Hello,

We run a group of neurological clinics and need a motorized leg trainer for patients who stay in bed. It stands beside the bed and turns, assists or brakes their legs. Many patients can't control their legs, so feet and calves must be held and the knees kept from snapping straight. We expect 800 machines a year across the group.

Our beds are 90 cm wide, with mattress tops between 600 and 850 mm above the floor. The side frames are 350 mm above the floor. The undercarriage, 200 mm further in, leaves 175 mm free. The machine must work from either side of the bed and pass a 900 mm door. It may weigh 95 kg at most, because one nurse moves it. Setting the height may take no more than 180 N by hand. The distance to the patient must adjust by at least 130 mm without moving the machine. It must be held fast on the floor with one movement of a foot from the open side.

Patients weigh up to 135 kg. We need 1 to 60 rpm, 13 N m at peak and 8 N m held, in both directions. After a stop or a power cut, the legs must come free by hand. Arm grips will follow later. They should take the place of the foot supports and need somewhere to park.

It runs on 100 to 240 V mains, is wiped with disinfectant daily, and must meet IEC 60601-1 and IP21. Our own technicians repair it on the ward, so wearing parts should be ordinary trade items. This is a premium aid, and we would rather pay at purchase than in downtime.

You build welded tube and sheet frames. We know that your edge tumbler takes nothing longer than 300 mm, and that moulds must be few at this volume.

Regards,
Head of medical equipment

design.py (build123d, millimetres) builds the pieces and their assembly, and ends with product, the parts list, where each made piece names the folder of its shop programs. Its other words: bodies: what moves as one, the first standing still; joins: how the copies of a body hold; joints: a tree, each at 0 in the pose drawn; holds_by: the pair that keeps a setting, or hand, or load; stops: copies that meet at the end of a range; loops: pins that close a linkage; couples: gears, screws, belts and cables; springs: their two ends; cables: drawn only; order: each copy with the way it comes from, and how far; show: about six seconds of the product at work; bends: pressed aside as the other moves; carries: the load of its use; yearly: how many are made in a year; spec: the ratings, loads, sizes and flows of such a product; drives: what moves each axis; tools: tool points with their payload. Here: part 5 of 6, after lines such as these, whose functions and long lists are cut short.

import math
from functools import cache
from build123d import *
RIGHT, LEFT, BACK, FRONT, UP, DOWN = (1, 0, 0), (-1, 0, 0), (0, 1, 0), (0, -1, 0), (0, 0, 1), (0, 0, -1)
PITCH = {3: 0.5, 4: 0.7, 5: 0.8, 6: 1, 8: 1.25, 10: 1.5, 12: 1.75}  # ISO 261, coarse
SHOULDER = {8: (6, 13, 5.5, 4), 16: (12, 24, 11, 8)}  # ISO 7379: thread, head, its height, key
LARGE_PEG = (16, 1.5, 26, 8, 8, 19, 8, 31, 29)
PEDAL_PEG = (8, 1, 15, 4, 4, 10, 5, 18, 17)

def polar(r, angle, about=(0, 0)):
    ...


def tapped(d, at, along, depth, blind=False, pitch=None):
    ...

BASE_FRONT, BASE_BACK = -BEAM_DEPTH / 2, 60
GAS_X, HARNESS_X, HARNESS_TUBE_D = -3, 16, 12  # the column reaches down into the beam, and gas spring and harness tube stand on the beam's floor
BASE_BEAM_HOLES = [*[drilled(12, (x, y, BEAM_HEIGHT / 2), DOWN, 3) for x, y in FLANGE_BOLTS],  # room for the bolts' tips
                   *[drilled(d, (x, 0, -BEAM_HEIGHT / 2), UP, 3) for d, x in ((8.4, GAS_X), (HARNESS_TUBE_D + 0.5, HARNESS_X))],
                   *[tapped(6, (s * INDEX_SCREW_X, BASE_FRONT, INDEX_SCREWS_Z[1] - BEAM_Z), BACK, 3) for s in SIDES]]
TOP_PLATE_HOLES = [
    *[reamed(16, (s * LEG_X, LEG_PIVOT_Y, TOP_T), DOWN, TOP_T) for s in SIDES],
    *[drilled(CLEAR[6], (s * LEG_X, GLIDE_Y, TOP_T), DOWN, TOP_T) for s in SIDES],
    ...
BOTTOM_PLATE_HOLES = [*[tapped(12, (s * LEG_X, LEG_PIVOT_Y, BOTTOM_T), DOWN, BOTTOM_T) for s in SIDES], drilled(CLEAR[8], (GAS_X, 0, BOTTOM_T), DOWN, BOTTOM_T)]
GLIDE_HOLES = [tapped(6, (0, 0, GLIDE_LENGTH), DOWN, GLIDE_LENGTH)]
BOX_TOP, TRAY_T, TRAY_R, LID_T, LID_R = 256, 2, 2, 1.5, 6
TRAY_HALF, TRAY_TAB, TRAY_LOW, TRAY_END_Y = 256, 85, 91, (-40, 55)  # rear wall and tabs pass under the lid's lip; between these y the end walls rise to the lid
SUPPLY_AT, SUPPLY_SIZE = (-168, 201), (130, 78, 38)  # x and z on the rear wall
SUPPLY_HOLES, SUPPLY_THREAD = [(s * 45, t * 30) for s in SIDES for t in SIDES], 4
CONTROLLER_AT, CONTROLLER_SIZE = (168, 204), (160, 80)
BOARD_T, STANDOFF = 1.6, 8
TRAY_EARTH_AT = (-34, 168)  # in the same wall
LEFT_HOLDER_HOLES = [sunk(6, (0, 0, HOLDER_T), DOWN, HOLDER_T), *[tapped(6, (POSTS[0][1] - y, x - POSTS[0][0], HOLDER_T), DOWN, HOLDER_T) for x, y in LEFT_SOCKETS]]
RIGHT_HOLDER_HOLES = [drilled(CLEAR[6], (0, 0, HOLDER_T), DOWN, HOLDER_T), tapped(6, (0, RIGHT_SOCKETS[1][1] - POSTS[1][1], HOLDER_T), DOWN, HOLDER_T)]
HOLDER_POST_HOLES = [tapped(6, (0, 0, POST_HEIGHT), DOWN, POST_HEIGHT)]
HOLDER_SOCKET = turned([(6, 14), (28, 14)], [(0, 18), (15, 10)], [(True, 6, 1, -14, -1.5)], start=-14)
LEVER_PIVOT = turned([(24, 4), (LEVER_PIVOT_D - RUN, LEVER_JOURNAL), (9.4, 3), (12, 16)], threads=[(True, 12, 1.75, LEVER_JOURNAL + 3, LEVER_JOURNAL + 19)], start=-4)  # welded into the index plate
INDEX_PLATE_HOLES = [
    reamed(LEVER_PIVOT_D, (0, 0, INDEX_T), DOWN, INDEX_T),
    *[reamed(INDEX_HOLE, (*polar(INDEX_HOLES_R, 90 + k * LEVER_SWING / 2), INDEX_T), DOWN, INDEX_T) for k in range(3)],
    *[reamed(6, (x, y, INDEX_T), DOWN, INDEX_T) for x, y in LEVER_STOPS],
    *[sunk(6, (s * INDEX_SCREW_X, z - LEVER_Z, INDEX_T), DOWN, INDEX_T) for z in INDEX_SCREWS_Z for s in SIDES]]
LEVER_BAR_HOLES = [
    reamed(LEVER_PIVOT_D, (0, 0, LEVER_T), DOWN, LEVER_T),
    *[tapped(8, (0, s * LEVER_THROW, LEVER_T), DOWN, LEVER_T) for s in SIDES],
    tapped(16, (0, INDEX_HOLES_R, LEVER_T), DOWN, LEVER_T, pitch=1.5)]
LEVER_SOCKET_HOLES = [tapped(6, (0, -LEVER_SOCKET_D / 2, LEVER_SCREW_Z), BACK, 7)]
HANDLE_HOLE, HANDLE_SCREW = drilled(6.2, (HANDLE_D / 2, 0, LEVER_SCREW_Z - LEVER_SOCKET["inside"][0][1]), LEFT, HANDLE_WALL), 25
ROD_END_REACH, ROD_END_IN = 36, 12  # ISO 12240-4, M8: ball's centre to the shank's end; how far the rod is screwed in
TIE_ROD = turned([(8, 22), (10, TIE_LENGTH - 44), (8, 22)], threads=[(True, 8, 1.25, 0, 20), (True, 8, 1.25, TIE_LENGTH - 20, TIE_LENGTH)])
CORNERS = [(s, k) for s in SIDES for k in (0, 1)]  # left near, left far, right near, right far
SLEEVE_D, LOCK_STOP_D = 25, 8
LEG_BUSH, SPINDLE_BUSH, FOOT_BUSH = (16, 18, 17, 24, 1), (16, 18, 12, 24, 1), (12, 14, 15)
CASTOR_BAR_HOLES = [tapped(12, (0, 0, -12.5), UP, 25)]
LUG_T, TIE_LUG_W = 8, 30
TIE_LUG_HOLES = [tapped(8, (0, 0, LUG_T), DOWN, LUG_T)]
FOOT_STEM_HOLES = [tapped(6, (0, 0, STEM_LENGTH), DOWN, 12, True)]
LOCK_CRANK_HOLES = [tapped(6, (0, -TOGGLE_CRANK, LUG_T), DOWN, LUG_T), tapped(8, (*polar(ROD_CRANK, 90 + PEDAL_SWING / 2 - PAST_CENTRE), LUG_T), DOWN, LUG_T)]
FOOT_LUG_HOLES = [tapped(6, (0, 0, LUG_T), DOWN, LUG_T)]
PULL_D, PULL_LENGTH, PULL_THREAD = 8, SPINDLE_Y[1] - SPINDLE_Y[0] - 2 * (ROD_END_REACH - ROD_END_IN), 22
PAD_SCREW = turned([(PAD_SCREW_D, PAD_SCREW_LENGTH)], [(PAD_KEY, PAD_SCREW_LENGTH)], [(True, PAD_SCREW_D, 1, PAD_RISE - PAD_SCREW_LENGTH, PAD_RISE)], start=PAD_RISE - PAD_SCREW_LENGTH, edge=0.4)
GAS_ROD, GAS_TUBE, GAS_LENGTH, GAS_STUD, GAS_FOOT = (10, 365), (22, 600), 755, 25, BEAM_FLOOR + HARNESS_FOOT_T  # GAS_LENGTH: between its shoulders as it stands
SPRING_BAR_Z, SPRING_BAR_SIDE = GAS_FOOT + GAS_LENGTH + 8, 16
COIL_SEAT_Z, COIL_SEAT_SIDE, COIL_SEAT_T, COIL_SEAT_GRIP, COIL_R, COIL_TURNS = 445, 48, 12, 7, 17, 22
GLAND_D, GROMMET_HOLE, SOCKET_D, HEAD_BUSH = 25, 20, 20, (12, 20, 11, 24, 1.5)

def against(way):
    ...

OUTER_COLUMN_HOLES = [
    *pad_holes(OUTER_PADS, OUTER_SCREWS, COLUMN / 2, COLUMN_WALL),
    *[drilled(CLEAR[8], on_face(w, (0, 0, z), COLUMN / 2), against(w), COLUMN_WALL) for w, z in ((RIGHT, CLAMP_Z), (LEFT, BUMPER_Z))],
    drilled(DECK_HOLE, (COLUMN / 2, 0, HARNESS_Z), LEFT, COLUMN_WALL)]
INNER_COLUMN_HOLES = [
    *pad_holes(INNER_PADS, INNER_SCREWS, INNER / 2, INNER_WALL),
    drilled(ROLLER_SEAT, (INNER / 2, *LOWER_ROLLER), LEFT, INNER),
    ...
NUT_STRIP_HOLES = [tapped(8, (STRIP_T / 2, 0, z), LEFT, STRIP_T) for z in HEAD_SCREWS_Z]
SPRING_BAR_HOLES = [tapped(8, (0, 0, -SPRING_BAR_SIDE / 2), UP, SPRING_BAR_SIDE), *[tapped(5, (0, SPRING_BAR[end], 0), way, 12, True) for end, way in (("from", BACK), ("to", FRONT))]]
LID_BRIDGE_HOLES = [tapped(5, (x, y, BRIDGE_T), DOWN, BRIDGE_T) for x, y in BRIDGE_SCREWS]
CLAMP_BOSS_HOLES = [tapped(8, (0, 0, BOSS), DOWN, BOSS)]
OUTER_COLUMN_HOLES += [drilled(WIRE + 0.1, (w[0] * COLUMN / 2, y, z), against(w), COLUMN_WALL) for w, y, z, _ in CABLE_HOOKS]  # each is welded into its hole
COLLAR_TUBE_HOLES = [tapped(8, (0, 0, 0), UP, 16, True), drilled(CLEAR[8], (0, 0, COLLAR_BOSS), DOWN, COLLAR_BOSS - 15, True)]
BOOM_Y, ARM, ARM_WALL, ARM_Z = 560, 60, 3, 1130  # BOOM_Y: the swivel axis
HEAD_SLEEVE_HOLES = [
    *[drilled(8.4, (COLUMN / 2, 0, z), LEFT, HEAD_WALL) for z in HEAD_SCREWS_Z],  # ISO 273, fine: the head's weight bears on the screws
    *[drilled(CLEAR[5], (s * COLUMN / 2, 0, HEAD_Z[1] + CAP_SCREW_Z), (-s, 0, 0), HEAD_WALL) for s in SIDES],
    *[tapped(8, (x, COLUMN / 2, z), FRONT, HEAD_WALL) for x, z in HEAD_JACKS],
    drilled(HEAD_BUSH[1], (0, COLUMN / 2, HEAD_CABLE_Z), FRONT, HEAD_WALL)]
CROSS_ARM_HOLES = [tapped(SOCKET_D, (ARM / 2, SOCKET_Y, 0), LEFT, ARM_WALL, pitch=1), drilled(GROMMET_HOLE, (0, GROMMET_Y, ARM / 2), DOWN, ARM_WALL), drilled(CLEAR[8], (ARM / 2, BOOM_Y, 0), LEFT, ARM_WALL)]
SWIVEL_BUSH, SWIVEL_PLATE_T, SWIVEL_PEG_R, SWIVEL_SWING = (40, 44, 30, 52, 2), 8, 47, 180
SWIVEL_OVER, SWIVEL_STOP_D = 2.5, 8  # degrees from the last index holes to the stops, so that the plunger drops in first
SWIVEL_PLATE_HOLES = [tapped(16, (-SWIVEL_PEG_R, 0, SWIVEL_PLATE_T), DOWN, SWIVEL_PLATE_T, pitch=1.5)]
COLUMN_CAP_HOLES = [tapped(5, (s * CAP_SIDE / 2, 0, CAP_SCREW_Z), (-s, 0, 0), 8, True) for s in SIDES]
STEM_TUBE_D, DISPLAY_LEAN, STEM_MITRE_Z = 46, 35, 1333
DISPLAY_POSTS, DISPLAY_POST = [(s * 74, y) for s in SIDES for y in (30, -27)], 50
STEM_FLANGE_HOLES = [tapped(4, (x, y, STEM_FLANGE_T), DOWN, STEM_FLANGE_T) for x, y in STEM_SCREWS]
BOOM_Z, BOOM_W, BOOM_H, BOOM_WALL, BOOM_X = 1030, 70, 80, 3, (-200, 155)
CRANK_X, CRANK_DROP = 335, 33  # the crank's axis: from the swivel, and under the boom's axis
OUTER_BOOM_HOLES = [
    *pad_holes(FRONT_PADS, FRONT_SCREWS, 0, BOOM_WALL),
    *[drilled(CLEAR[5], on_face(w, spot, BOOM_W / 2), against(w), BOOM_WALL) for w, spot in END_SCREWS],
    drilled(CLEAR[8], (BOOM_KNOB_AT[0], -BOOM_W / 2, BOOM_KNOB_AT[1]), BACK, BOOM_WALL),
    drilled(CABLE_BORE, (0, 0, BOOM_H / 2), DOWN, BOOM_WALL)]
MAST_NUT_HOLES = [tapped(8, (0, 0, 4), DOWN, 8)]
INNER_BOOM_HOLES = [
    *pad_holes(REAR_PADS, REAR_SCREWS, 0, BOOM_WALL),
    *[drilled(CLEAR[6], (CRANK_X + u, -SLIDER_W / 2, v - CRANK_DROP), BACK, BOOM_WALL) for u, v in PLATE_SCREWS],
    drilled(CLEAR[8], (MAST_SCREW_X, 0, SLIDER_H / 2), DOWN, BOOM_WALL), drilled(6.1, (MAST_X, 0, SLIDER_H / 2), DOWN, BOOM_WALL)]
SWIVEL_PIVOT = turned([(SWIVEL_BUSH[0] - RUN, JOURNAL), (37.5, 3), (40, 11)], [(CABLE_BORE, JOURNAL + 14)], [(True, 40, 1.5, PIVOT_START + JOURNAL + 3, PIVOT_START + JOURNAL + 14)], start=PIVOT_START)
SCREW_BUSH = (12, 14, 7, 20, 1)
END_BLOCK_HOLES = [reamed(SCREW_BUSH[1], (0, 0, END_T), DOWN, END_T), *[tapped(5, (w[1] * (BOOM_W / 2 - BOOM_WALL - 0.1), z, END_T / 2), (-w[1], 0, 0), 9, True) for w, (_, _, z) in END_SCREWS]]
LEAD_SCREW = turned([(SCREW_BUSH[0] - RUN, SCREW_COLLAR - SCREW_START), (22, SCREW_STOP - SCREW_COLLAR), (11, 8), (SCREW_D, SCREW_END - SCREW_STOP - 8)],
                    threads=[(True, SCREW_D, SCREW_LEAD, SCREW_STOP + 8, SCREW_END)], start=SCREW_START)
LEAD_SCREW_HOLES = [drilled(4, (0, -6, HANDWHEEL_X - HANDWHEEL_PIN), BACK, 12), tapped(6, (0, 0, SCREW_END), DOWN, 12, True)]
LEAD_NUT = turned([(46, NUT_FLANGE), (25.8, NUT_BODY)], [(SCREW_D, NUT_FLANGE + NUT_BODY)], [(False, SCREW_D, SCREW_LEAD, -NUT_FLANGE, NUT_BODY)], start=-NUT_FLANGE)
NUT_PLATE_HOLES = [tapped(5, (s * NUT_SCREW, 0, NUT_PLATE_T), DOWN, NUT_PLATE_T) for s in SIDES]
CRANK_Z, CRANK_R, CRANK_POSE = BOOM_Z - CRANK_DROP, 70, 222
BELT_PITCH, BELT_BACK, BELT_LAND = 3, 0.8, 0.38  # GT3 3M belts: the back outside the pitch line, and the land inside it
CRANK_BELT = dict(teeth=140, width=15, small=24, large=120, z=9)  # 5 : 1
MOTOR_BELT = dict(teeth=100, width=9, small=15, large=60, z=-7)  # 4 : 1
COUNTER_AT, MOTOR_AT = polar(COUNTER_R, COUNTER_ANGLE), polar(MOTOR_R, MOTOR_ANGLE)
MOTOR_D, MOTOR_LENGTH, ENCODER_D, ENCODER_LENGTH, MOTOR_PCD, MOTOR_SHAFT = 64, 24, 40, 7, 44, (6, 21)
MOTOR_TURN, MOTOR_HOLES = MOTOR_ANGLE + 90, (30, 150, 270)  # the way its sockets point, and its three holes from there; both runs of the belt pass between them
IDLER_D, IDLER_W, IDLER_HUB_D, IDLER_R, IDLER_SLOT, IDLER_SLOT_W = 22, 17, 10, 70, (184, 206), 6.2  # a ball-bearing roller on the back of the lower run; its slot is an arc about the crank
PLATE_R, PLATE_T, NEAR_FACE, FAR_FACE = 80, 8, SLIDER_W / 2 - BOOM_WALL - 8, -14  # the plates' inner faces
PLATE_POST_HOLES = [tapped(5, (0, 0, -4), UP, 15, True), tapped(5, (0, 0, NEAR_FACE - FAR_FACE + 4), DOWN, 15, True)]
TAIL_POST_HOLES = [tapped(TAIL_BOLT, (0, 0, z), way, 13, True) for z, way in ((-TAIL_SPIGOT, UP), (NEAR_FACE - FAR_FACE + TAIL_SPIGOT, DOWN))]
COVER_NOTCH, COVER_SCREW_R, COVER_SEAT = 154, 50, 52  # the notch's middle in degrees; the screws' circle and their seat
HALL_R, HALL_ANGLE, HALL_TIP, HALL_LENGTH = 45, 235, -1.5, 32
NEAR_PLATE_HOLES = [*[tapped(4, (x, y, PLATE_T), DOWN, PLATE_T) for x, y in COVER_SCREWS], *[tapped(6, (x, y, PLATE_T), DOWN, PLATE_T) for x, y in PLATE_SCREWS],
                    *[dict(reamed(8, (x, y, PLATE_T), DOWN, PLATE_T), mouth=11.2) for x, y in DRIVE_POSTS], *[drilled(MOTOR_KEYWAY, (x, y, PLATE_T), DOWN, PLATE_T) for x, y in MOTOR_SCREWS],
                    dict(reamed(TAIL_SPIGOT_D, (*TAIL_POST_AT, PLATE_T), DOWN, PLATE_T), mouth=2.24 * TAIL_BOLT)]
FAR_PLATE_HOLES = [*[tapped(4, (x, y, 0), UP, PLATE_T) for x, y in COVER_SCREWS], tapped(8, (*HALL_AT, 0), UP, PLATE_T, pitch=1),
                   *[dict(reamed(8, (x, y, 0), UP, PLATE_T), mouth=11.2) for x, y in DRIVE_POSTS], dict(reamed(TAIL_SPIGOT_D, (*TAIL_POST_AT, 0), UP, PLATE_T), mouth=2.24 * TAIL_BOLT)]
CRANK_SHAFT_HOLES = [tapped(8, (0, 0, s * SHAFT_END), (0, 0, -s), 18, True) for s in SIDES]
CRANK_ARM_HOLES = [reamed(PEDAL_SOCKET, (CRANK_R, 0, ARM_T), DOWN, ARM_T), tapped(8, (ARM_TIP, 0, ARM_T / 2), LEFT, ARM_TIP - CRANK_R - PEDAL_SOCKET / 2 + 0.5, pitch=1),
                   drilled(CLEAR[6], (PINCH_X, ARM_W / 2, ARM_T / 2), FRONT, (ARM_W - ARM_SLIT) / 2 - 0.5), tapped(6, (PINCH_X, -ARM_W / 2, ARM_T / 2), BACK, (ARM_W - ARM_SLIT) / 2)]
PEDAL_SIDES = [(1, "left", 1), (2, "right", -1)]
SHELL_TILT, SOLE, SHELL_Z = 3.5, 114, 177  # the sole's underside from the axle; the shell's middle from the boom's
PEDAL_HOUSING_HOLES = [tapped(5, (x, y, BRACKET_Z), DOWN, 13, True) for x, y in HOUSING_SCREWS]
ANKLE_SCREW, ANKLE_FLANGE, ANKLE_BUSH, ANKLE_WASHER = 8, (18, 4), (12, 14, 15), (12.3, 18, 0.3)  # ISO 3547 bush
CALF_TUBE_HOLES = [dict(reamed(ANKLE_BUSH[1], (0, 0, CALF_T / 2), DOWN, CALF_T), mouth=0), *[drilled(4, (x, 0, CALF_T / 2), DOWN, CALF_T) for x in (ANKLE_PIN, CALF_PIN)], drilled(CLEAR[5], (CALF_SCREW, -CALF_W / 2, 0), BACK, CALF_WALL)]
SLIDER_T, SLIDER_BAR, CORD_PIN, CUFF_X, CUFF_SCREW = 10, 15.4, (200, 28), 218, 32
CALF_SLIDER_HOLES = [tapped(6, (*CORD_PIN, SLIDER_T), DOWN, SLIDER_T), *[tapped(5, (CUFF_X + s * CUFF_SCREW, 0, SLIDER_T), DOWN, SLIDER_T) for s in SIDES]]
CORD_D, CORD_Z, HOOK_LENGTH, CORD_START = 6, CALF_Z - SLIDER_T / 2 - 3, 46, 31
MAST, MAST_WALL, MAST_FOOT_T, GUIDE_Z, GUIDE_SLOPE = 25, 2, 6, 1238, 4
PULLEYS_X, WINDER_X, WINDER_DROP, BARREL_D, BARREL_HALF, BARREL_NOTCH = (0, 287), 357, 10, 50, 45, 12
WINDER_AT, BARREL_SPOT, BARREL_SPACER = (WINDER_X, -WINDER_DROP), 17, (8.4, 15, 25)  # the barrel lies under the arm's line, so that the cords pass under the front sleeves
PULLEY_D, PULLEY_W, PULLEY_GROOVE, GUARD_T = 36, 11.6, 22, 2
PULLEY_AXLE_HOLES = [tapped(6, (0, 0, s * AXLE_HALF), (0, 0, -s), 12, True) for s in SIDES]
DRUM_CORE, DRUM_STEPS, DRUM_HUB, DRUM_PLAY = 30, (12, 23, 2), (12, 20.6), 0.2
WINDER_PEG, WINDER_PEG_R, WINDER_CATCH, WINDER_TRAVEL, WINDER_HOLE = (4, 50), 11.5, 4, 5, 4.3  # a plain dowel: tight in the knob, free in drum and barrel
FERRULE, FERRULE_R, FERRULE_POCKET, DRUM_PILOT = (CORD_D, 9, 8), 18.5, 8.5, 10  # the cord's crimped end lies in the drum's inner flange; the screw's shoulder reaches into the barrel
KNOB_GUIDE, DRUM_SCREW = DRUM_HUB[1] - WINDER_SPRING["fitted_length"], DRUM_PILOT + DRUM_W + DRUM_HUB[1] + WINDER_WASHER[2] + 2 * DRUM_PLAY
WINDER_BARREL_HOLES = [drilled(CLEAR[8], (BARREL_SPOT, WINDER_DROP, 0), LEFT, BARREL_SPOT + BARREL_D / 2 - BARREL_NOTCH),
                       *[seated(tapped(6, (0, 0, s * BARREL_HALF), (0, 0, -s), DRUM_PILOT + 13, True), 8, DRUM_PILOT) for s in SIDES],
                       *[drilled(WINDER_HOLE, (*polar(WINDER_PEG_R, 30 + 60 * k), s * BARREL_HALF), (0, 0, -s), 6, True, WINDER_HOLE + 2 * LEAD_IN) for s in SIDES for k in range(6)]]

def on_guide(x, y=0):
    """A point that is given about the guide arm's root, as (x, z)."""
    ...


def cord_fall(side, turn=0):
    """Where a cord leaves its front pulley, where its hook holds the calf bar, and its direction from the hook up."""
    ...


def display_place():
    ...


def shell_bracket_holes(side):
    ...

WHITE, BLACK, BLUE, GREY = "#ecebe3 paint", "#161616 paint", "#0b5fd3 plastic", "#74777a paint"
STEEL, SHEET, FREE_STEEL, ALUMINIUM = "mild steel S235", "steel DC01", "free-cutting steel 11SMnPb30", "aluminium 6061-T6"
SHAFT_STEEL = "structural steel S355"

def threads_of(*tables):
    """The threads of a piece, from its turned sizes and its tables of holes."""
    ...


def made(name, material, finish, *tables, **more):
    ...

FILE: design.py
def bought(name, what, material=None, finish=None, grams=None, thread=None, **more):
    """thread: (male, d, pitch, from z, to z) on the piece's axis."""
    entry = {"bought": what, "material": material, "finish": finish, "grams": grams, "threads": thread and threads_of({"threads": [thread]}), **more}
    return {name: {key: value for key, value in entry.items() if value}}


def shoulder_screw(name, d, length, thread_length):
    m = SHOULDER[d][0]
    kind = "ISO 7379" if thread_length == {6: 11, 12: 18}[m] else f"thread ordered {thread_length} long"
    return bought(name, f"shoulder screw {d} x {length}, M{m}, {kind}, 12.9", "alloy steel 42CrMo4", "blackened steel", thread=(True, m, PITCH[m], 0, -thread_length))


def stop_pin(name, d, length):
    return bought(name, f"grooved pin {d} x {length}, ISO 8740, hardened and tempered steel", "alloy steel 42CrMo4", "steel")


def bush(name, sizes):
    return bought(name, "flanged plain bush {} x {} x {}, flange {}, plastic".format(*sizes), "acetal (POM)", "dark grey plastic")


def composite_bush(name, sizes):
    return bought(name, "flanged composite bush {} x {} x {}, flange {}, steel lined with bronze and PTFE".format(*sizes), "sintered bronze", "bronze")


def cable_bush(name, sizes):
    return bought(name, "split insulating cable bush {} x {} x {}".format(*sizes), "PA6", "black plastic")


def index_plunger(name, sizes, colour="black"):
    what = "index plunger M{}x{}, thread {} long, pin {}, travel {}".format(*sizes)
    return {**bought(name + " body", what, "zinc steel", "zinc steel", thread=(True, sizes[0], sizes[1], 0, -sizes[2])), **bought(name, what, "steel pin with a PA6 knob", colour + " plastic", sizes[7] // 2)}


def hand_screw(name, what, d, stud, grams):
    return bought(name, f"{what}, M{d} x {stud}", "zinc steel", "black plastic", grams, (True, d, PITCH[d], 0, -stud))


def n(name, *numbers):
    """The copies of a piece with these numbers."""
    return [f"{name}-{k}" for k in numbers]


def every(name, count):
    return n(name, *range(1, count + 1))


def each(number, *names):
    """The copy with this number of each of several pieces."""
    return [f"{name}-{number}" for name in names]


def joined(how, host, *copies):
    return [[copy, host, how] for copy in copies]


def put(copies, way=None, travel=40, **more):
    return {"put": [copies] if isinstance(copies, str) else copies, **({"from": way, "travel": travel} if way else {}), **more}


def group(name, *steps):
    return {"group": name, "steps": list(steps)}


def pad_steps(name, places):
    return [put(f"{name}-{k + 1}", w, 10) for k, (w, _) in enumerate(places)]


def plunger_steps(name, k, way):
    """The lock nut is run onto the plunger before this is screwed in."""
    label = f"{name.lower()} {k}"
    return [group(label, put(each(k, name + " body", name)), put(f"{name} nut-{k}", [-w for w in way])), put("@" + label, way)]


def hinge(name, on, moves, at, axis, span=None, **more):
    return {"name": name, "type": "hinge", "on": on, "moves": moves, "at": at, "axis": axis, **({"range": span} if span else {}), **more}


def slide(name, on, moves, at, axis, span=None, **more):
    return dict(hinge(name, on, moves, at, axis, span, **more), type="slide")


def stop(joint, value, *between):
    return {"joint": joint, "at": value, "between": between}

LEGS = [(1, "left", -1), (2, "right", 1)]
FEET = [(k + 1, f"{'left' if s < 0 else 'right'} {('near', 'far')[end]}", s, end) for k, (s, end) in enumerate(CORNERS)]
CASTOR = "hospital swivel castor 100 x 32 with grey tread, stem M12 x 25, 80 kg"


def rod_steps(name, k, way):
    """A rod with a lock nut and a rod end at each of its ends."""
    back = [-w for w in way]
    return [put(f"{name} rod-{k}"), put(f"{name} nut-{2 * k - 1}", back), put(each(2 * k - 1, f"{name} rod end", f"{name} ball"), back),
            put(f"{name} nut-{2 * k}", way), put(each(2 * k, f"{name} rod end", f"{name} ball"), way)]


def leg_steps(k, side, s):
    """A leg with its feet, floor lock, castors and its universal joint for the cross shaft."""
    out, inward, ends = (s, 0, 0), (-s, 0, 0), (2 * k - 1, 2 * k)
    steps = [put(f"Leg tube-{k}"), put(n("Foot sleeve", *ends), DOWN, 100), put(f"Pivot sleeve-{k}", UP, 70), put(n("Castor bar", *ends), UP), put(f"Tie lug-{k}", (0, 0, s)),
             put(f"Leg plug-{ends[0]}", FRONT, 20), put(f"Leg plug-{ends[1]}", BACK, 20), put(f"Leg bush-{ends[0]}", DOWN), put(f"Leg bush-{ends[1]}", UP),
             put(n("Foot bush", 4 * k - 3, 4 * k - 1), DOWN, 20), put(n("Foot bush", 4 * k - 2, 4 * k), UP, 60),
             put(n("Spindle bush", 4 * k - 3, 4 * k - 1), out), put(n("Spindle bush", 4 * k - 2, 4 * k), inward), put(n("Lock stop", *ends), out, 60)]
    for j, spindle in zip(ends, each(k, "Near spindle", "Far spindle")):
        steps += [group(f"foot {j}", put(f"Foot disc-{j}"), put(f"Foot stem-{j}", UP), put(f"Foot lug-{j}", UP), put(f"Foot pad-{j}", DOWN)), put(f"@foot {j}", DOWN, 110),
                  group(f"lock crank {j}", put(spindle), put(f"Lock crank-{j}", out)), put(f"@lock crank {j}", out, 100)]
    steps += [put(n(name, *ends), UP, 50) for name in ("Foot spring", "Spring washer", "Spring screw")] + [put(f"Spindle clip-{k}", UP, 50), put(f"Spindle spacer-{k}", inward, 50)]
    steps += [put(n(name, *ends), out) for name in ("Toggle link", "Toggle screw", "Foot screw", "Pull washer")]
    steps += [group(f"{side} pull rod", *rod_steps("Pull", k, BACK)), put(f"@{side} pull rod", out), put(n("Pull screw", *ends), out)]
    steps += [put(each(j, "Castor head", "Castor fork", "Castor wheel"), DOWN) for j in ends]
    return steps + [put([*n("Cardan yoke", k, k + 2), f"Cardan cross-{k}"], inward), put(f"Cardan pin-{k}", UP)]


GAS_SPRING = "gas spring 10/22 with M8 studs, stroke 310, length 950, 345 N extended and 400 N compressed"  # column and head weigh 345 N; rollers and pads drag with 50 to 90 N
IDLER = f"smooth idler roller {IDLER_D} x {IDLER_W} on two sealed ball bearings, hub tapped M6"
EXPANDER = "limited-stretch expander cord 6 mm, 1300 long when taut, polyester braid on a rubber core, 20% stretch at 8 N, 300 N working load when taut"
FACING = (0, *polar(1, 180 - DISPLAY_LEAN))  # the way the display looks


def standoff(name, d, length, stud):
    return bought(name, f"hexagon standoff M{d} x {length}, male and female", "zinc steel", "zinc steel", threads=threads_of({"threads": [(True, d, PITCH[d], 0, -stud), (False, d, PITCH[d], length, length - 9)]}))


MOTOR = "flat brushless servo motor 64 x 24, 24 V 80 W, 0.5 N m at 1500 rpm and 4 A, 1.1 N m peak, with Hall sensors and a 500-line encoder"


def on_drive(x, y, z=0):
    """A point that is given about the crank's axis."""
    return CRANK_X + x, BOOM_Y - z, CRANK_Z + y


def in_drive(angle):
    x, z = polar(1, angle)
    return x, 0, z


def ball_bearing(name, number):
    return {**bought(name, f"BEARING {number}"), **bought(name + " ring", f"BEARING {number}")}


def toothed(name, belt, which, bore, **more):
    return bought(name, f"toothed pulley GT3 {BELT_PITCH}M, {belt[which]} teeth, for a {belt['width']} mm belt, bored {bore}", ALUMINIUM, "aluminium", **more)


ALONG_CALF, ALONG_SOLE, ALONG_GUIDE = in_drive(SHELL_TILT), in_drive(SHELL_TILT + 90), in_drive(-GUIDE_SLOPE)


def beside(side, spot, z):
    """A point (x, z) at a distance to the left or right of the boom's middle."""
    return spot[0], BOOM_Y - side * z, spot[1]


def pedal_steps(k, side, s):
    """A foot shell with its bearings and calf bar; it plugs into the crank as one. The axle stands on the anvil while its first bearing, the housing and the second bearing are pressed down over it, by dollies that bear on both rings."""
    out, inward, name = (0, -s, 0), (0, s, 0), side.capitalize()
    return [
        group(f"{side} cuff", put(f"Calf cuff-{k}"), put(f"Cuff pad-{k}", ALONG_CALF, 100), put(f"Cuff strap-{k}", in_place="threaded"), put(f"Cuff buckle-{k}", DOWN, 20)),
        group(f"{side} calf bar", put(f"Calf tube-{k}"), put(f"Calf plug-{k}", against(ALONG_CALF), 20), put(f"Calf nut-{k}", against(ALONG_SOLE), 10), put(f"Ankle bush-{k}", out, 20), put(f"Calf slider-{k}", ALONG_CALF, 105), put(each(k, "Ankle pin", "Calf pin"), out, 25), put(f"Calf screw-{k}", against(ALONG_SOLE), 15),
              put(f"@{side} cuff", out), put(n("Cuff screw", 2 * k - 1, 2 * k), out, 150)),
        group(f"{side} pedal", put(f"Pedal axle-{k}"), put(each(2 * k - 1, "Pedal bearing", "Pedal bearing ring"), out), put(f"Pedal housing-{k}", out), put(each(2 * k, "Pedal bearing", "Pedal bearing ring"), out, 25),
              put(f"Pedal clip-{k}", out, 10), put(f"{name} bracket-1", out, 15), put(n("Housing screw", 3 * k - 2, 3 * k - 1, 3 * k), out, 20),
              put(f"{name} shell-1", path=[[8 * v for v in ALONG_CALF], (0, -s * 130, 0)]), put(n("Shell screw", *range(4 * k - 3, 4 * k + 1)), ALONG_CALF, 200), put(f"Shell liner-{k}", ALONG_CALF, 200),
              put(f"Heel pad-{k}", ALONG_CALF, 200),
              put(each(k, "Toe strap", "Ankle strap"), in_place="threaded"), put(f"@{side} calf bar", path=[(0, s * 6, 0), [80 * v for v in ALONG_CALF]]),
              put(f"Ankle washer-{k}", inward, 15), put(f"Ankle sleeve-{k}", inward, 25), put(f"Ankle screw-{k}", inward, 30)),
        put(f"@{side} pedal", out, 60), *plunger_steps("Pedal peg", k, in_drive(CRANK_POSE + 90 - 90 * s)),
        group(f"{side} hook", put(f"Cord hook-{k}"), put(f"Cord sleeve-{k}", in_drive(cord_fall(s)[2]))), put(f"@{side} hook", inward, 15), put(f"Cord screw-{k}", inward, 20)]


def winder_steps(k, side, s):
    """The cord is laid over its pulleys and through the loose drum's flange; its ferrule is crimped on and drawn into the pocket before the drum is fitted."""
    out = (0, -s, 0)
    return [put(f"{side.capitalize()} expander-1", in_place="threaded"), group(f"{side} drum", put(f"Winder drum-{k}"), put(f"Cord ferrule-{k}", against(out), 15)), put(f"@{side} drum", out),
            group(f"{side} knob", put(f"Winder knob-{k}"), put(f"Winder peg-{k}", against(out), 15)), put(f"@{side} knob", out, 70),
            *[put(f"{name}-{k}", out, 90) for name in ("Winder spring", "Winder washer", "Drum screw", "Winder cap")]]


def stretch(side, turn):
    """How much longer a cord is after this turn of the crank."""
    return round(math.dist(*cord_fall(side, turn)[:2]) - math.dist(*cord_fall(side)[:2]), 1)


def stretch_range(side):
    return [ends(stretch(side, turn) for turn in range(0, 360, 5)) for ends in (min, max)]


def cable(d, *stretches, finish="black rubber"):
    """stretches: a body, then its points as (place, direction)."""
    return {"d": d, "finish": finish, "through": [[body, list(place), list(way)] for body, *points in stretches for place, way in points]}


def wire(colour, *points):
    return cable(2.5, ("base", *points), finish=colour + " plastic")


def supply_terminal(k):
    """L, N, earth, twice 24 V and twice 0 V, from the top down."""
    return SUPPLY_AT[0] + SUPPLY_SIZE[0] / 2 - 8, BASE_BACK - 18, SUPPLY_AT[1] + 9.5 * (3 - k)


def on_controller(x, y):
    return CONTROLLER_AT[0] + x, BASE_BACK + TRAY_T - STANDOFF - BOARD_T - 9, CONTROLLER_AT[1] + y


def on_display(x, y, z):
    return tuple(round(v, 1) for v in (display_place() * Pos(x, y, z)).position)

def coil(first, last):
    """Quarter turns of the coiled cable round the gas spring, between its seat and the spring bar."""
    low, high = COIL_SEAT_Z + COIL_SEAT_T + 30, SPRING_BAR_Z - 45
    rise = (high - low) / (4 * COIL_TURNS - 2)
    return [((*polar(COIL_R, 90 * k, (GAS_X, 0)), low + rise * (k - 1)), (*polar(1, 90 * k + 90), rise / (COIL_R * math.pi / 2))) for k in range(first, last)]


def in_boom(x, y, z):
    return x, BOOM_Y + y, BOOM_Z + z


def cord(side, s):
    """From its ferrule round the drum, back along the arm, round the rear pulley, over the front one and down to the hook."""
    (leaves, pin, rise), r = cord_fall(s), (PULLEY_GROOVE + CORD_D) / 2
    core, back, down = (DRUM_CORE + CORD_D) / 2, against(ALONG_GUIDE), in_drive(rise + 180)
    anchor = [(beside(s, on_guide(*polar(FERRULE_R, 90, WINDER_AT)), BARREL_HALF + z), (0, -s, 0)) for z in (FERRULE_POCKET / 2, DRUM_STEPS[0])]
    turns = [(beside(s, on_guide(*polar(core, -90 * k, WINDER_AT)), BARREL_HALF + DRUM_STEPS[0] + 5 + 1.55 * k), in_drive(270 - 90 * k - GUIDE_SLOPE)) for k in range(10)]
    return cable(CORD_D, ("drive", *anchor, *turns, (beside(s, on_guide(0, -r), CORD_Z), back), (beside(s, on_guide(-r, 0), CORD_Z), in_drive(90 - GUIDE_SLOPE)),
                          (beside(s, on_guide(0, r), CORD_Z), ALONG_GUIDE), (beside(s, on_guide(PULLEYS_X[1], r), CORD_Z), ALONG_GUIDE), (beside(s, leaves, CORD_Z), down)),
                 (f"{side} hook", (beside(s, polar(HOOK_LENGTH, rise, pin), CORD_Z), down)))


INLET_X, MOTOR_SOCKET = 32 - TRAY_HALF, on_drive(*polar(MOTOR_D / 2 + 6, MOTOR_TURN, MOTOR_AT), FAR_FACE - PLATE_T - MOTOR_LENGTH / 2)
CONTROLLER_PLUGS = {"supply": (-70, 14), "resistor": (-50, -31), "motor": (-9.5, -31), "harness": (32, -31)}  # on the board
TRAY_STUD = (TRAY_T + 1.5 - TRAY_HALF, *TRAY_EARTH_AT)


product = {
    "name": "Bedside motorized leg trainer",
    "yearly": 800,
    "pieces": {
        **made("Base beam", STEEL, WHITE, BASE_BEAM_HOLES), **made("Top plate", STEEL, WHITE, TOP_PLATE_HOLES), **made("Bottom plate", STEEL, WHITE, BOTTOM_PLATE_HOLES),
        **bought("Beam plug", "tube plug 100 x 60", "LDPE", "black plastic"),
        **made("Glide", "acetal (POM)", "black plastic", GLIDE_HOLES), **bought("Glide screw", "ISO7380 M6x25", finish="blackened steel"),
        **bought("Edge screw", "ISO7380 M4x8", finish="zinc steel"), **made("Box tray", SHEET, WHITE), **bought("Tray screw", "ISO7380 M5x10"), **bought("Clinch nut", "CLINCH M5"), **bought("Clinch standoff", "STANDOFF M3x8"),
        **made("Controller board", "FR4", "green"), **bought("Board screw", "ISO7380 M3x6"),
        **bought("Power supply", "enclosed medical power supply 100-240 V to 24 V 150 W, 6.5 A, 130 x 78 x 38, terminals covered", "aluminium", "aluminium", 480,
                 threads=[{"male": False, "d": 3, "pitch": 0.5, "from": [x, y, 0], "to": [x, y, SUPPLY_THREAD]} for x, y in SUPPLY_HOLES]),
        **bought("Supply screw", "ISO7380 M3x5"),
        **bought("Mains inlet", "IEC appliance inlet with switch and fuse, C14, 10 A 250 V, snap-in, 2 mm, with a T 3.15 A fuse", "PA6", "black plastic", 28),
        **bought("Brake resistor", "aluminium-housed resistor 10 ohm 100 W", "aluminium", "brass", 115), **bought("Resistor screw", "ISO7380 M4x10"),
        **bought("Earth tag", "toothed ring terminal M4 for the earth wire", "copper", "tin"), **bought("Earth screw", "ISO7380 M4x8"), **bought("Earth nut", "ISO4032 M4"),
        **made("Box lid", SHEET, WHITE), **bought("Earth stud", "earthing weld stud M4 x 8 with a 9 mm flange", STEEL, "copper", thread=(True, 4, 0.7, 1, 8)), **bought("Lid screw", "ISO7380 M5x8"),
        **bought("Screw cap", "domed push-on cap for an M5 button head", "LDPE", "#ecebe3 plastic"),
        **bought("Right trim", "self-adhesive edge trim for 1.5 mm sheet", "rubber EPDM", "black rubber"), **bought("Left trim", "self-adhesive edge trim for 1.5 mm sheet, cut to length", "rubber EPDM", "black rubber"),
        **made("Holder post", ALUMINIUM, "aluminium", HOLDER_POST_HOLES), **bought("Post screw", "ISO7380 M6x12"),
        **made("Left holder", STEEL, WHITE, LEFT_HOLDER_HOLES), **bought("Holder screw", "ISO10642 M6x20"), **made("Right holder", STEEL, WHITE, RIGHT_HOLDER_HOLES),
        **made("Holder socket", FREE_STEEL, "chrome", HOLDER_SOCKET),
        **made("Holder pad", "rubber", "#3a3a3a rubber"), **bought("Holder button", "self-adhesive rubber pad 36 x 2", "rubber", "black rubber"),
        **made("Index plate", STEEL, "zinc steel", INDEX_PLATE_HOLES), **bought("Index screw", "ISO10642 M6x20"), **stop_pin("Lever stop", 6, 20),
        **bought("Lever washer", "nylon washer 19 x 30 x 2.5", "PA6", "white plastic"), **made("Lever pivot", SHAFT_STEEL, "zinc steel", LEVER_PIVOT),
        **bought("Lever nut washer", "ISO7089 M12"), **bought("Lever nut", "ISO7040 M12"),
        **made("Lever bar", STEEL, "zinc steel", LEVER_BAR_HOLES), **made("Lever socket", STEEL, "zinc steel", LEVER_SOCKET_HOLES), **made("Lever handle", STEEL, WHITE),
        **bought("Lever grip", "push-on grip for 20 mm tube, 125 long", "rubber", "#38393d rubber", 45), **hand_screw("Handle screw", "wing screw", 6, HANDLE_SCREW, 13),
        **index_plunger("Lever peg", LARGE_PEG), **bought("Lever peg nut", "ISO4035 M16x1.5"),
        **bought("Tie spacer", "spacer sleeve 8.2 x 14 x 8", "zinc steel", "zinc steel"), **bought("Tie screw", "ISO7380 M8x30"),
        **made("Tie rod", FREE_STEEL, "zinc steel", TIE_ROD), **bought("Tie nut", "ISO4035 M8"),
        **bought("Tie rod end", "female rod end M8, right-hand, bore 8, 10 kN", "zinc steel", "zinc steel", 33, (False, 8, 1.25, -ROD_END_REACH, 16 - ROD_END_REACH)),
        **bought("Tie ball", "female rod end M8, right-hand, bore 8, 10 kN", "bearing steel", "chrome", 10),
        **made("Leg tube", STEEL, WHITE), **made("Castor bar", STEEL, WHITE, CASTOR_BAR_HOLES), **bought("Leg plug", "tube plug 40 x 40", "LDPE", "#ecebe3 plastic"),
        **made("Pivot sleeve", STEEL, WHITE), **composite_bush("Leg bush", LEG_BUSH), **shoulder_screw("Leg pivot", 16, 70, 18), **bought("Pivot nut", "ISO4032 M12"),
        **made("Tie lug", STEEL, WHITE, TIE_LUG_HOLES), **bought("Lug washer", "ISO7089 M8"), **bought("Lug screw", "ISO7380 M8x22"),
        **bought("Castor head", CASTOR, "zinc steel", "zinc steel", 82, (True, 12, 1.75, 0, 25)), **bought("Castor fork", CASTOR, "zinc steel", "zinc steel", 155),
        **bought("Castor wheel", CASTOR, "rubber", "#666b75 rubber", 230),
        **made("Foot sleeve", STEEL, WHITE), **bought("Foot bush", "wrapped composite bush 12 x 14 x 15, steel lined with bronze and PTFE", "sintered bronze", "bronze"),
        **made("Foot pad", "rubber", "black rubber"), **made("Foot disc", STEEL, "chrome"), **made("Foot stem", STEEL, "chrome", FOOT_STEM_HOLES),
        **made("Foot lug", STEEL, "chrome", FOOT_LUG_HOLES), **made("Foot spring", "stainless steel 304", "stainless steel"),
        **bought("Spring washer", "large washer M6, 18 x 1.6", "zinc steel", "blackened steel"), **bought("Spring screw", "ISO4762 M6x12", finish="blackened steel"),
        **composite_bush("Spindle bush", SPINDLE_BUSH), **stop_pin("Lock stop", LOCK_STOP_D, 50), **made("Lock crank", STEEL, "zinc steel", LOCK_CRANK_HOLES),
        **made("Near spindle", SHAFT_STEEL, "zinc steel"), **made("Far spindle", SHAFT_STEEL, "zinc steel"), **bought("Spindle clip", "DIN6799 12"),
        **bought("Spindle spacer", "spacer sleeve 16.2 x 22 x 17", "zinc steel", "zinc steel"),
        **made("Toggle link", STEEL, "zinc steel"), **shoulder_screw("Toggle screw", 8, 5, LUG_T), **shoulder_screw("Foot screw", 8, 5, LUG_T),
        **made("Pull rod", STEEL, "blackened steel", {"threads": [(True, PULL_D, 1.25, 0, PULL_THREAD), (True, PULL_D, 1.25, PULL_LENGTH - PULL_THREAD, PULL_LENGTH)]}),
        **bought("Pull rod end", "female rod end M8, right-hand, bore 8, 10 kN", "zinc steel", "zinc steel", 33, (False, 8, 1.25, -ROD_END_REACH, 16 - ROD_END_REACH)),
        **bought("Pull ball", "female rod end M8, right-hand, bore 8, 10 kN", "bearing steel", "chrome", 10),
        **bought("Pull nut", "ISO4035 M8"), **bought("Pull washer", "ISO7089 M8"), **bought("Pull screw", "ISO7380 M8x22"),
        **bought("Cardan yoke", "universal joint DIN 808, 16 x 28 x 68", "zinc steel", "zinc steel"), **bought("Cardan cross", "universal joint DIN 808, 16 x 28 x 68", "zinc steel", "zinc steel"),
        **bought("Cardan pin", "spring pin 6 x 28, ISO 8752", "spring steel", "blackened steel"),
        **made("Cross stub", SHAFT_STEEL, "zinc steel"), **made("Cross tube", SHAFT_STEEL, "zinc steel"), **made("Hex sleeve", STEEL, "zinc steel"), **made("Hex shaft", FREE_STEEL, "zinc steel"),
        **made("Pedal hub", STEEL, GREY), **bought("Pedal pin", "spring pin 6 x 32, ISO 8752", "spring steel", "blackened steel"), **made("Lock pedal", SHAFT_STEEL, GREY),
        **bought("Locking tread", "self-adhesive rubber pad 36 x 2, red", "rubber", "#f04a55 rubber"), **bought("Releasing tread", "self-adhesive rubber pad 36 x 2, green", "rubber", "#12b39c rubber"),
        **made("Column flange", STEEL, WHITE), **made("Outer column", STEEL, WHITE, OUTER_COLUMN_HOLES), **bought("Flange washer", "ISO7089 M10"), **bought("Flange bolt", "ISO4762 M10x25"),
        **made("Lid bridge", STEEL, WHITE, LID_BRIDGE_HOLES), **made("Column cover", SHEET, WHITE), **bought("Bridge screw", "ISO7380 M5x10", finish="zinc steel"), **made("Clamp boss", STEEL, WHITE, CLAMP_BOSS_HOLES),
        **bought("Deck bush", "split strain-relief bush for a 25 mm hole and an 8 mm cable", "PA6", "black plastic"),
        **made("Roller cheek", STEEL, WHITE), **made("Column roller", "acetal (POM)", "white plastic"), **bought("Roller pin", "hardened dowel pin 6 m6 x 60, ISO 8734", "bearing steel", "steel"),
        **{name: entry for place in ("Outer", "Inner", "Front", "Rear") for name, entry in made(f"{place} pad screw", "acetal (POM)", "white plastic", PAD_SCREW, folder="pad_screw").items()},
        **hand_screw("Height clamp", "clamping lever 63 mm with brass tip", 8, 20, 80), **hand_screw("Column knob", "star knob 40 with brass tip", 8, 20, 30),
        **made("Bumper peg", STEEL, WHITE), **bought("Bumper", "push-on rubber buffer 38 x 66, bore 12", "rubber", "#38393d rubber"),
        **made("Cable hook", STEEL, WHITE), **bought("Hook cap", "push-on cap for 6 mm rod, 20 long", "rubber", "black rubber"),
        **made("Outer pad", "acetal (POM)", "white plastic", folder="slide_pad"), **made("Inner pad", "acetal (POM)", "white plastic", folder="slide_pad"),
        **made("Inner column", STEEL, "#7d8387 paint", INNER_COLUMN_HOLES), **made("Nut strip", STEEL, "#7d8387 paint", NUT_STRIP_HOLES), **made("Spring bar", STEEL, "zinc steel", SPRING_BAR_HOLES), **bought("Bar screw", "ISO10642 M5x12", finish="zinc steel"),
        **bought("Bar dowel screw", "ISO4762 M5x10", finish="zinc steel"), **made("Harness foot", STEEL, "zinc steel"), **made("Harness tube", STEEL, "zinc steel"), **made("Coil seat", "acetal (POM)", "white plastic"),
        **bought("Gas spring tube", GAS_SPRING, STEEL, "black paint", 430, (True, 8, 1.25, 0, 12)), **bought("Gas spring rod", GAS_SPRING, "steel C45", "chrome", 230, (True, 8, 1.25, 0, -GAS_STUD)),
        **bought("Gas spring washer", "ISO7089 M8"), **bought("Gas spring nut", "ISO4032 M8"),
        **made("Collar", STEEL, WHITE), **made("Collar tube", STEEL, WHITE, COLLAR_TUBE_HOLES), **made("Collar hook", STEEL, WHITE), **made("Collar socket", STEEL, WHITE),
        **bought("Collar screw", "knurled screw M8 x 50 with brass tip, head 28", "zinc steel", "zinc steel", 50, (True, 8, 1.25, 0, -50)),
        **bought("Hook sleeve", "push-on cap for 6 mm rod, 36 long", "rubber", "black rubber"), **bought("Socket plug", "tube plug 20 x 20", "LDPE", "#74777a plastic"),
        **bought("Cable gland", "split cable gland M25 x 1.5 with bend guard and a reducing insert for cables of 6 to 9 mm", "PA6", "black plastic", 14, (True, GLAND_D, 1.5, 0, -7)),
        **made("Head sleeve", STEEL, WHITE, HEAD_SLEEVE_HOLES), **bought("Head set screw", "ISO4026 M8x5"), **made("Head shim", SHEET, "zinc steel"), **bought("Head screw", "ISO7380 M8x20", finish="zinc steel"),
        **made("Cross arm", STEEL, WHITE, CROSS_ARM_HOLES), **bought("Arm plug", "tube plug 60 x 60", "LDPE", "#ecebe3 plastic"), **made("Handlebar", STEEL, WHITE),
        **bought("Left grip", "foam grip tube 25 x 33, 460 long", "foam", "#2f3033 rubber"), **bought("Right grip", "foam grip tube 25 x 33, cut to 460", "foam", "#2f3033 rubber"),
        **bought("Bar plug", "bar-end plug for tube 25 x 2, head 33", "LDPE", "#2f3033 plastic"), **cable_bush("Head bush", HEAD_BUSH),
        **made("Swivel sleeve", STEEL, WHITE), **made("Swivel boss", STEEL, WHITE, CLAMP_BOSS_HOLES, folder="clamp_boss"), **bush("Swivel bush", SWIVEL_BUSH), **made("Swivel plate", STEEL, WHITE, SWIVEL_PLATE_HOLES),
        **index_plunger("Swivel peg", LARGE_PEG), **bought("Swivel peg nut", "ISO4035 M16x1.5"), **hand_screw("Swivel clamp", "clamping lever 63 mm with brass tip", 8, 25, 80),
        **bought("Head socket", "keyed round panel socket M20, 17 poles, 3 of 8 A", "brass C360", "chrome", 18, (True, SOCKET_D, 1, -8, 11)),
        **bought("Head plug", "keyed round cable plug M20, 17 poles, 3 of 8 A", "brass C360", "chrome", 35, (False, SOCKET_D, 1, 0, 7.5)),
        **bought("Arm grommet", "slit rubber grommet for a 20 mm hole in 3 mm", "rubber", "black rubber"),
        **made("Column cap", ALUMINIUM, "#0b5fd3 paint", COLUMN_CAP_HOLES), **bought("Cap screw", "ISO7380 M5x10", finish="zinc steel"),
        **made("Stem spigot", STEEL, "#0b5fd3 paint"), **stop_pin("Stem stop", 4, 10), **bought("Friction ring", "ORING 26x2.5"), **bought("Stem clip", "circlip DIN 471 30 x 1.5", "spring steel", "blackened steel"),
        **made("Stem tube", STEEL, "#0b5fd3 paint"), **made("Stem flange", STEEL, "#0b5fd3 paint", STEM_FLANGE_HOLES), **bought("Stem screw", "ISO7380 M4x8"),
        **made("Display back", "ABS", BLUE), **made("Display front", "ABS", BLUE), **made("Key foil", "PET", "#d9dadc plastic"),
        **bought("Screen", "colour TFT module 5.7 inch with SPI controller and backlight, 5 V 2 W", "glass", "#f6f8f4 plastic", 130),
        **made("Key", "silicone", "#1672dd rubber"), **made("Stop key", "silicone", "#e3131b rubber"), **made("Start key", "silicone", "#1672dd rubber"), **made("Display board", "FR4", "green"),
        **bought("Display insert", "INSERT M3x4"), **bought("Key row screw", "ISO7380 M3x6"), **standoff("Display post", 3, DISPLAY_POST, 6), **bought("Display screw", "ISO7380 M3x8"),
        **made("Outer boom", STEEL, WHITE, OUTER_BOOM_HOLES), **made("Index ring", STEEL, WHITE), **made("Swivel pivot", STEEL, WHITE, SWIVEL_PIVOT), **stop_pin("Swivel stop", SWIVEL_STOP_D, 20),
        **bought("Thrust washer", "thrust washer 40 x 58 x 3", "steel C45", "zinc steel"), **bought("Ring nut", "self-locking ring nut M40 x 1.5", "zinc steel", "zinc steel", thread=(False, 40, 1.5, 0, 9)),
        **made("Front pad", "acetal (POM)", "white plastic", folder="slide_pad"), **made("Rear pad", "acetal (POM)", "white plastic", folder="slide_pad"),
        **made("Boom boss", STEEL, WHITE, CLAMP_BOSS_HOLES, folder="clamp_boss"), **hand_screw("Boom knob", "star knob 40 with brass tip", 8, 20, 30),
        **bought("Access plug", "flat plug for a 44 mm hole", "LDPE", "black plastic"),
        **made("End block", ALUMINIUM, WHITE, END_BLOCK_HOLES), **bought("End screw", "ISO7380 M5x10", finish="zinc steel"), **composite_bush("Screw bush", SCREW_BUSH),
        **made("Lead screw", "stainless steel 303", "stainless steel", LEAD_SCREW, LEAD_SCREW_HOLES), **bought("Stop washer", "large washer M6, 22 x 2", "zinc steel", "zinc steel"), **bought("Stop screw", "ISO7380 M6x12"),
        **bought("Handwheel", "disc handwheel 100 with handle, bore 12", "PA6-GF30", "#2b2b2d plastic", 170), **bought("Handwheel pin", "spring pin 4 x 28, ISO 8752", "spring steel", "blackened steel"),
        **made("Inner boom", STEEL, "chrome", INNER_BOOM_HOLES), **made("Mast nut", STEEL, "chrome", MAST_NUT_HOLES),
        **made("Nut plate", STEEL, "chrome", NUT_PLATE_HOLES), **made("Lead nut", "phosphor bronze", "bronze", LEAD_NUT), **bought("Nut screw", "ISO7380 M5x16"),
        **made("Near plate", ALUMINIUM, "aluminium", NEAR_PLATE_HOLES), **made("Far plate", ALUMINIUM, "aluminium", FAR_PLATE_HOLES), **made("Plate post", FREE_STEEL, "zinc steel", PLATE_POST_HOLES),
        **made("Tail post", FREE_STEEL, "zinc steel", TAIL_POST_HOLES), **bought("Tail bolt", "ISO10642 M8x16"),
        **bought("Post bolt", "ISO10642 M5x16"), **bought("Plate screw", "ISO7380 M6x10", finish="blackened steel"), **made("Bearing cup", ALUMINIUM, "aluminium"),
        **ball_bearing("Crank bearing", 6004), **ball_bearing("Counter bearing", 6900),
        **made("Crank shaft", "steel C45", "blackened steel", CRANK_SHAFT_HOLES), **made("Countershaft", "steel C45", "blackened steel"),
        **bought("Crank key", "parallel key DIN 6885 A, 6 x 6 x 14", "steel C45", "steel"), **bought("Counter key", "parallel key DIN 6885 A, 3 x 3 x 28", "steel C45", "steel"),
        **toothed("Crank pulley", CRANK_BELT, "large", "20 with keyway, six holes in its web"), **toothed("Counter pulley", CRANK_BELT, "small", "10 with keyway"), **toothed("Middle pulley", MOTOR_BELT, "large", "10 with keyway"),
        **toothed("Motor pulley", MOTOR_BELT, "small", 6, threads=[{"male": False, "d": 3, "pitch": 0.5, "from": [3, 0, -17], "to": [6.5, 0, -17]}]), **bought("Pulley set screw", "ISO4026 M3x4"),
        **bought("Crank belt", "high-power toothed belt GT3 420-3MGT-15, 140 teeth", "rubber", "black rubber", 17, flexible=True), **bought("Motor belt", "high-power toothed belt GT3 300-3MGT-9, 100 teeth", "rubber", "black rubber", 7, flexible=True),
        **bought("Motor", MOTOR, "aluminium", "black paint", 520, threads=threads_of([tapped(4, (*polar(MOTOR_PCD / 2, angle), 0), DOWN, 7) for angle in MOTOR_HOLES])),
        **bought("Rotor", MOTOR, "steel C45", "steel"), **bought("Motor screw", "ISO7380 M4x12"),
        **bought("Idler", IDLER, "steel C45", "zinc steel", 35), **bought("Idler hub", IDLER, "steel C45", "zinc steel", thread=(False, 6, 1, 0, IDLER_W + 1.5)),
        **bought("Idler screw", "ISO4762 M6x25"), **bought("Idler washer", "ISO7089 M6"),
        **bought("Index magnet", "MAGNET 6x3"), **bought("Hall switch", "Hall-effect proximity switch M8 x 1, 32 long, 5 to 24 V, with lead", "brass C360", "chrome", 12, (True, 8, 1, 0, HALL_LENGTH)),
        **bought("Hall nut", "ISO4035 M8x1"),
        **standoff("Near standoff", 4, round(COVER_SEAT - NEAR_FACE - PLATE_T), 6), **standoff("Far standoff", 4, COVER_SEAT + FAR_FACE - PLATE_T, 6),
        **made("Drive cover", "ABS", BLUE), **made("Hub ring", "ABS", "black plastic"), **bought("Felt ring", "self-adhesive felt ring 20 x 34 x 3", "felt", "grey felt"), **bought("Cover screw", "ISO7380 M4x8", finish="blackened steel"),
        **made("Crank arm", "steel C45", "chrome", CRANK_ARM_HOLES), **bought("Pinch screw", "ISO4762 M6x25", finish="zinc steel"),
        **bought("Crank washer", "heavy washer DIN 7349 M8, 21 x 4", "zinc steel", "zinc steel"), **bought("Crank screw", "ISO7380 M8x20", finish="zinc steel"),
        **index_plunger("Pedal peg", PEDAL_PEG, "#e3131b"), **bought("Pedal peg nut", "ISO4035 M8x1"), **made("Pedal axle", "steel C45", "zinc steel"), **made("Pedal housing", ALUMINIUM, "aluminium", PEDAL_HOUSING_HOLES),
        **ball_bearing("Pedal bearing", 6003), **bought("Pedal clip", "circlip DIN 471 17 x 1", "spring steel", "blackened steel"), **bought("Housing screw", "ISO10642 M5x16"),
        **made("Left bracket", STEEL, BLACK, shell_bracket_holes(1)), **made("Right bracket", STEEL, BLACK, shell_bracket_holes(-1)),
        **made("Left shell", "ABS", "black plastic"), **made("Right shell", "ABS", "black plastic"), **bought("Shell screw", "ISO7380 M5x8"), **made("Shell liner", "foam", "#26282c rubber"),
        **made("Heel pad", "foam", "#26282c rubber"),
        **bought("Toe strap", "wipeable hook-and-loop strap 40 x 400", "fabric", "#1d2430 rubber", 18, flexible=True), **bought("Ankle strap", "wipeable hook-and-loop strap 40 x 540", "fabric", "#1d2430 rubber", 25, flexible=True),
        **made("Calf tube", STEEL, BLACK, CALF_TUBE_HOLES), **bought("Calf plug", "tube plug 20 x 15", "LDPE", "black plastic"),
        **bought("Ankle bush", "wrapped composite bush {} x {} x {}, steel lined with bronze and PTFE".format(*ANKLE_BUSH), "sintered bronze", "bronze"), **made("Ankle sleeve", FREE_STEEL, "blackened steel"),
        **bought("Ankle screw", "ISO7380 M8x25"), **bought("Ankle washer", "wave washer {} x {} x {}, 1.5 high".format(*ANKLE_WASHER), "spring steel", "blackened steel"),
        **bought("Ankle pin", "spring pin 4 x 20, ISO 8752", "spring steel", "blackened steel"), **bought("Calf pin", "spring pin 4 x 16, ISO 8752", "spring steel", "blackened steel"),
        **bought("Calf nut", "weld nut M5, 8 across flats", STEEL, BLACK, thread=(False, 5, 0.8, 0, 4.7)), **hand_screw("Calf screw", "wing screw", 5, 10, 5), **made("Calf slider", SHAFT_STEEL, "blackened steel", CALF_SLIDER_HOLES), **made("Calf cuff", STEEL, BLACK),
        **bought("Cuff screw", "ISO7380 M5x12", finish="zinc steel"), **made("Cuff pad", "foam", "#26282c rubber"), **bought("Cuff strap", "wipeable hook-and-loop strap 50 x 650", "fabric", "#1d2430 rubber", 38, flexible=True),
        **bought("Cuff buckle", "buckle with a middle bar for a 50 mm strap", "acetal (POM)", "black plastic"),
        **shoulder_screw("Cord screw", 8, 6, SLIDER_T), **bought("Cord hook", "snap hook 38 mm with crimp shank for 6 mm cord", "zinc steel", "blackened steel", 12),
        **bought("Cord sleeve", "rubber sleeve for an 8 mm shank, 12 x 36", "rubber", "black rubber"),
        **bought("Left expander", EXPANDER, "rubber", "black rubber", 22, flexible=True), **bought("Right expander", EXPANDER, "rubber", "black rubber", 22, flexible=True),
        **bought("Cord ferrule", "crimp ferrule for 6 mm cord, 9 x 8 as crimped", "aluminium", "aluminium"),
        **made("Mast foot", STEEL, WHITE), **bought("Mast pin", "ISO2338 6x10"), **hand_screw("Mast screw", "wing screw", 8, 20, 18), **made("Mast", STEEL, WHITE),
        **bought("Mast plug", "tube plug 25 x 25", "LDPE", "#ecebe3 plastic"), **made("Guide arm", STEEL, WHITE),
        **bought("Arm nut", "threaded tube insert 25 x 25 x 2, M8", "zinc", "zinc steel", 45, (False, 8, 1.25, 3, -20)),
        **made("Pulley axle", STEEL, WHITE, PULLEY_AXLE_HOLES), **made("Axle sleeve", "acetal (POM)", "#ecebe3 plastic"), **made("Pulley guard", SHEET, WHITE), **shoulder_screw("Pulley screw", 8, round(PULLEY_W + 0.4), 11), **made("Cord pulley", "acetal (POM)", "black plastic"),

        **made("Winder barrel", ALUMINIUM, "#dcdcd8 paint", WINDER_BARREL_HOLES), **bought("Barrel spacer", "spacer sleeve 8.4 x 15 x 25", "zinc steel", "zinc steel"), **hand_screw("Barrel knob", "star knob 32", 8, 80, 40),
        **shoulder_screw("Drum screw", 8, round(DRUM_SCREW), 11), **made("Winder drum", ALUMINIUM, "aluminium"), **made("Winder knob", ALUMINIUM, "aluminium"),
        **bought("Winder peg", "hardened dowel pin {} m6 x {}, ISO 8734".format(*WINDER_PEG), "bearing steel", "steel"),
        **made("Winder spring", "stainless steel 304", "stainless steel"), **bought("Winder washer", "ISO7093 M8"), **bought("Winder cap", "flat plug for a 25 mm hole, head 32", "LDPE", "black plastic"),
    },
    "bodies": {
        "base": ["Base beam-1"],
        "lever": [*each(1, "Lever bar", "Lever socket", "Lever handle", "Lever grip", "Handle screw", "Lever peg body", "Lever peg nut"), *every("Tie spacer", 2), *every("Tie screw", 2), *n("Tie ball", 1, 3)],
        "lever peg": ["Lever peg-1"],
        **{f"{side} tie rod": [f"Tie rod-{k}", *n("Tie rod end", 2 * k - 1, 2 * k), *n("Tie nut", 2 * k - 1, 2 * k)] for k, side, s in LEGS},
        **{f"{side} leg": [*each(k, "Leg tube", "Pivot sleeve", "Tie lug", "Lug washer", "Lug screw"), f"Tie ball-{2 * k}", *[c for j in range(4 * k - 3, 4 * k + 1) for c in each(j, "Spindle bush", "Foot bush")],
                           *[c for j in (2 * k - 1, 2 * k) for c in each(j, "Castor bar", "Leg plug", "Leg bush", "Castor head", "Foot sleeve", "Foot spring", "Lock stop")]] for k, side, s in LEGS},
        **{f"{name} castor": [f"Castor fork-{j}"] for j, name, s, end in FEET},
        **{f"{name} wheel": [f"Castor wheel-{j}"] for j, name, s, end in FEET},
        **{f"{name} foot": each(j, "Foot pad", "Foot disc", "Foot stem", "Foot lug", "Spring washer", "Spring screw", "Foot screw") for j, name, s, end in FEET},
        **{f"{name} lock crank": each(j, "Lock crank", "Toggle screw", "Pull ball", "Pull washer", "Pull screw")
           + each((j + 1) // 2, *(["Far spindle", "Spindle clip"] if end else ["Near spindle", "Spindle spacer", "Cardan yoke", "Cardan pin"])) for j, name, s, end in FEET},
        **{f"{name} toggle": [f"Toggle link-{j}"] for j, name, s, end in FEET},
        **{f"{side} pull rod": [f"Pull rod-{k}", *n("Pull rod end", 2 * k - 1, 2 * k), *n("Pull nut", 2 * k - 1, 2 * k)] for k, side, s in LEGS},
        **{f"{side} cardan cross": [f"Cardan cross-{k}"] for k, side, s in LEGS},
        "lock pedal": each(3, "Cardan yoke", "Cardan pin") + each(1, "Cross stub", "Cross tube", "Hex sleeve", "Pedal hub", "Pedal pin", "Lock pedal", "Locking tread", "Releasing tread"),
        "hex shaft": each(4, "Cardan yoke", "Cardan pin") + ["Hex shaft-1"],
        "column": [*each(1, "Inner column", "Nut strip", "Spring bar", "Bar screw", "Bar dowel screw", "Gas spring tube", "Collar", "Collar socket", "Socket plug", "Cable gland"), *every("Inner pad", 2), *every("Inner pad screw", 4), "Roller pin-2",
                   *[c for k in (1, 2) for c in each(k, "Collar tube", "Collar screw", "Collar hook", "Hook sleeve")],
                   *each(1, "Head sleeve", "Head shim", "Cross arm", "Arm plug", "Handlebar", "Left grip", "Right grip", "Swivel sleeve", "Swivel plate", "Swivel boss", "Swivel clamp", "Swivel peg body", "Swivel peg nut",
                         "Head socket", "Head plug", "Arm grommet", "Head bush", "Column cap"), *every("Bar plug", 2), *every("Head screw", 3), *every("Swivel bush", 2), *every("Cap screw", 2),
                   *every("Head set screw", 2)],
        "upper roller": ["Column roller-1"], "lower roller": ["Column roller-2"],
        "swivel peg": ["Swivel peg-1"],
        "display": [*each(1, "Stem spigot", "Stem stop", "Friction ring", "Stem clip", "Stem tube", "Stem flange", "Display back", "Display front", "Key foil", "Screen", "Stop key", "Start key", "Display board"),
                    *every("Key", 6), *every("Display insert", 6), *every("Key row screw", 2), *[c for k in range(1, 5) for c in each(k, "Stem screw", "Display post", "Display screw")]],
        "boom": [*each(1, "Outer boom", "Index ring", "Swivel pivot", "Swivel stop", "Thrust washer", "Ring nut", "Boom boss", "Boom knob", "Access plug", "End block"),
                 *every("Front pad", 3), *every("Front pad screw", 3), *every("End screw", 4), *every("Screw bush", 2)],
        "handwheel": each(1, "Lead screw", "Stop washer", "Stop screw", "Handwheel", "Handwheel pin"),
        "drive": [*each(1, "Inner boom", "Mast nut", "Nut plate", "Lead nut"), *every("Rear pad", 3), *every("Rear pad screw", 3), *every("Nut screw", 2),
                  *each(1, "Near plate", "Far plate", "Tail post", "Motor", "Motor belt", "Crank belt", "Idler hub", "Idler screw", "Idler washer", "Hall switch", "Hall nut"),
                  *[c for k in (1, 2) for c in each(k, "Plate post", "Tail bolt", "Bearing cup", "Crank bearing", "Counter bearing", "Felt ring", "Hub ring", "Drive cover")],
                  *[c for k in (1, 2, 3) for c in each(k, "Near standoff", "Far standoff")], *every("Post bolt", 4), *every("Plate screw", 4), *every("Motor screw", 3), *every("Cover screw", 6),
                  *each(1, "Mast foot", "Mast", "Mast plug", "Mast pin", "Mast screw", "Guide arm", "Arm nut", "Winder barrel", "Barrel spacer", "Barrel knob"), *every("Pulley axle", 2), *every("Axle sleeve", 4), *every("Pulley guard", 4), *every("Pulley screw", 4), *every("Drum screw", 2)],
        "crank": [*each(1, "Crank shaft", "Crank key", "Crank pulley", "Index magnet"), *[c for k in (1, 2) for c in each(k, "Crank bearing ring", "Crank arm", "Crank washer", "Crank screw", "Pinch screw")],
                  *[c for k in (1, 2) for c in each(k, "Pedal axle", "Pedal clip", "Pedal peg body", "Pedal peg", "Pedal peg nut")], *every("Pedal bearing ring", 4)],
        "countershaft": [*each(1, "Countershaft", "Counter key", "Counter pulley", "Middle pulley"), *every("Counter bearing ring", 2)],
        "rotor": each(1, "Rotor", "Motor pulley", "Pulley set screw"),
        "idler": ["Idler-1"],
        **{f"{side} pedal": [*each(1, f"{side.capitalize()} bracket", f"{side.capitalize()} shell"), *each(k, "Pedal housing", "Shell liner", "Heel pad", "Toe strap", "Ankle strap", "Ankle sleeve", "Ankle screw", "Ankle washer"),
                             *n("Pedal bearing", 2 * k - 1, 2 * k), *n("Housing screw", 3 * k - 2, 3 * k - 1, 3 * k), *n("Shell screw", *range(4 * k - 3, 4 * k + 1))] for k, side, s in PEDAL_SIDES},
        **{f"{side} calf tube": each(k, "Calf tube", "Calf plug", "Ankle bush", "Ankle pin", "Calf pin", "Calf nut", "Calf screw") for k, side, s in PEDAL_SIDES},
        **{f"{side} cuff": each(k, "Calf slider", "Calf cuff", "Cuff pad", "Cuff strap", "Cuff buckle", "Cord screw") + n("Cuff screw", 2 * k - 1, 2 * k) for k, side, s in PEDAL_SIDES},
        **{f"{side} hook": [*each(k, "Cord hook", "Cord sleeve"), f"{side.capitalize()} expander-1"] for k, side, s in PEDAL_SIDES},
        **{f"{side} {end} pulley": [f"Cord pulley-{2 * k - 1 + j}"] for k, side, s in PEDAL_SIDES for j, end in enumerate(("rear", "front"))},
        **{f"{side} winder": each(k, "Winder drum", "Cord ferrule", "Winder washer", "Winder spring") for k, side, s in PEDAL_SIDES},
        **{f"{side} winder peg": each(k, "Winder knob", "Winder peg", "Winder cap") for k, side, s in PEDAL_SIDES},
    },
    "joins": [
        # Screws that carry a pivot, crank, castor or stop, or that turn with a shaft, and the pad screws are set with thread locker
        *joined("weld", "Base beam-1", "Top plate-1", "Bottom plate-1"),  # MIG, stitched
        *joined("press", "Base beam-1", *every("Beam plug", 2)), ["Deck bush-1", "Outer column-1", "press"],
        *joined("press", "Box tray-1", *every("Clinch nut", 4), *every("Clinch standoff", 4)), ["Mains inlet-1", "Box tray-1", "snap"],
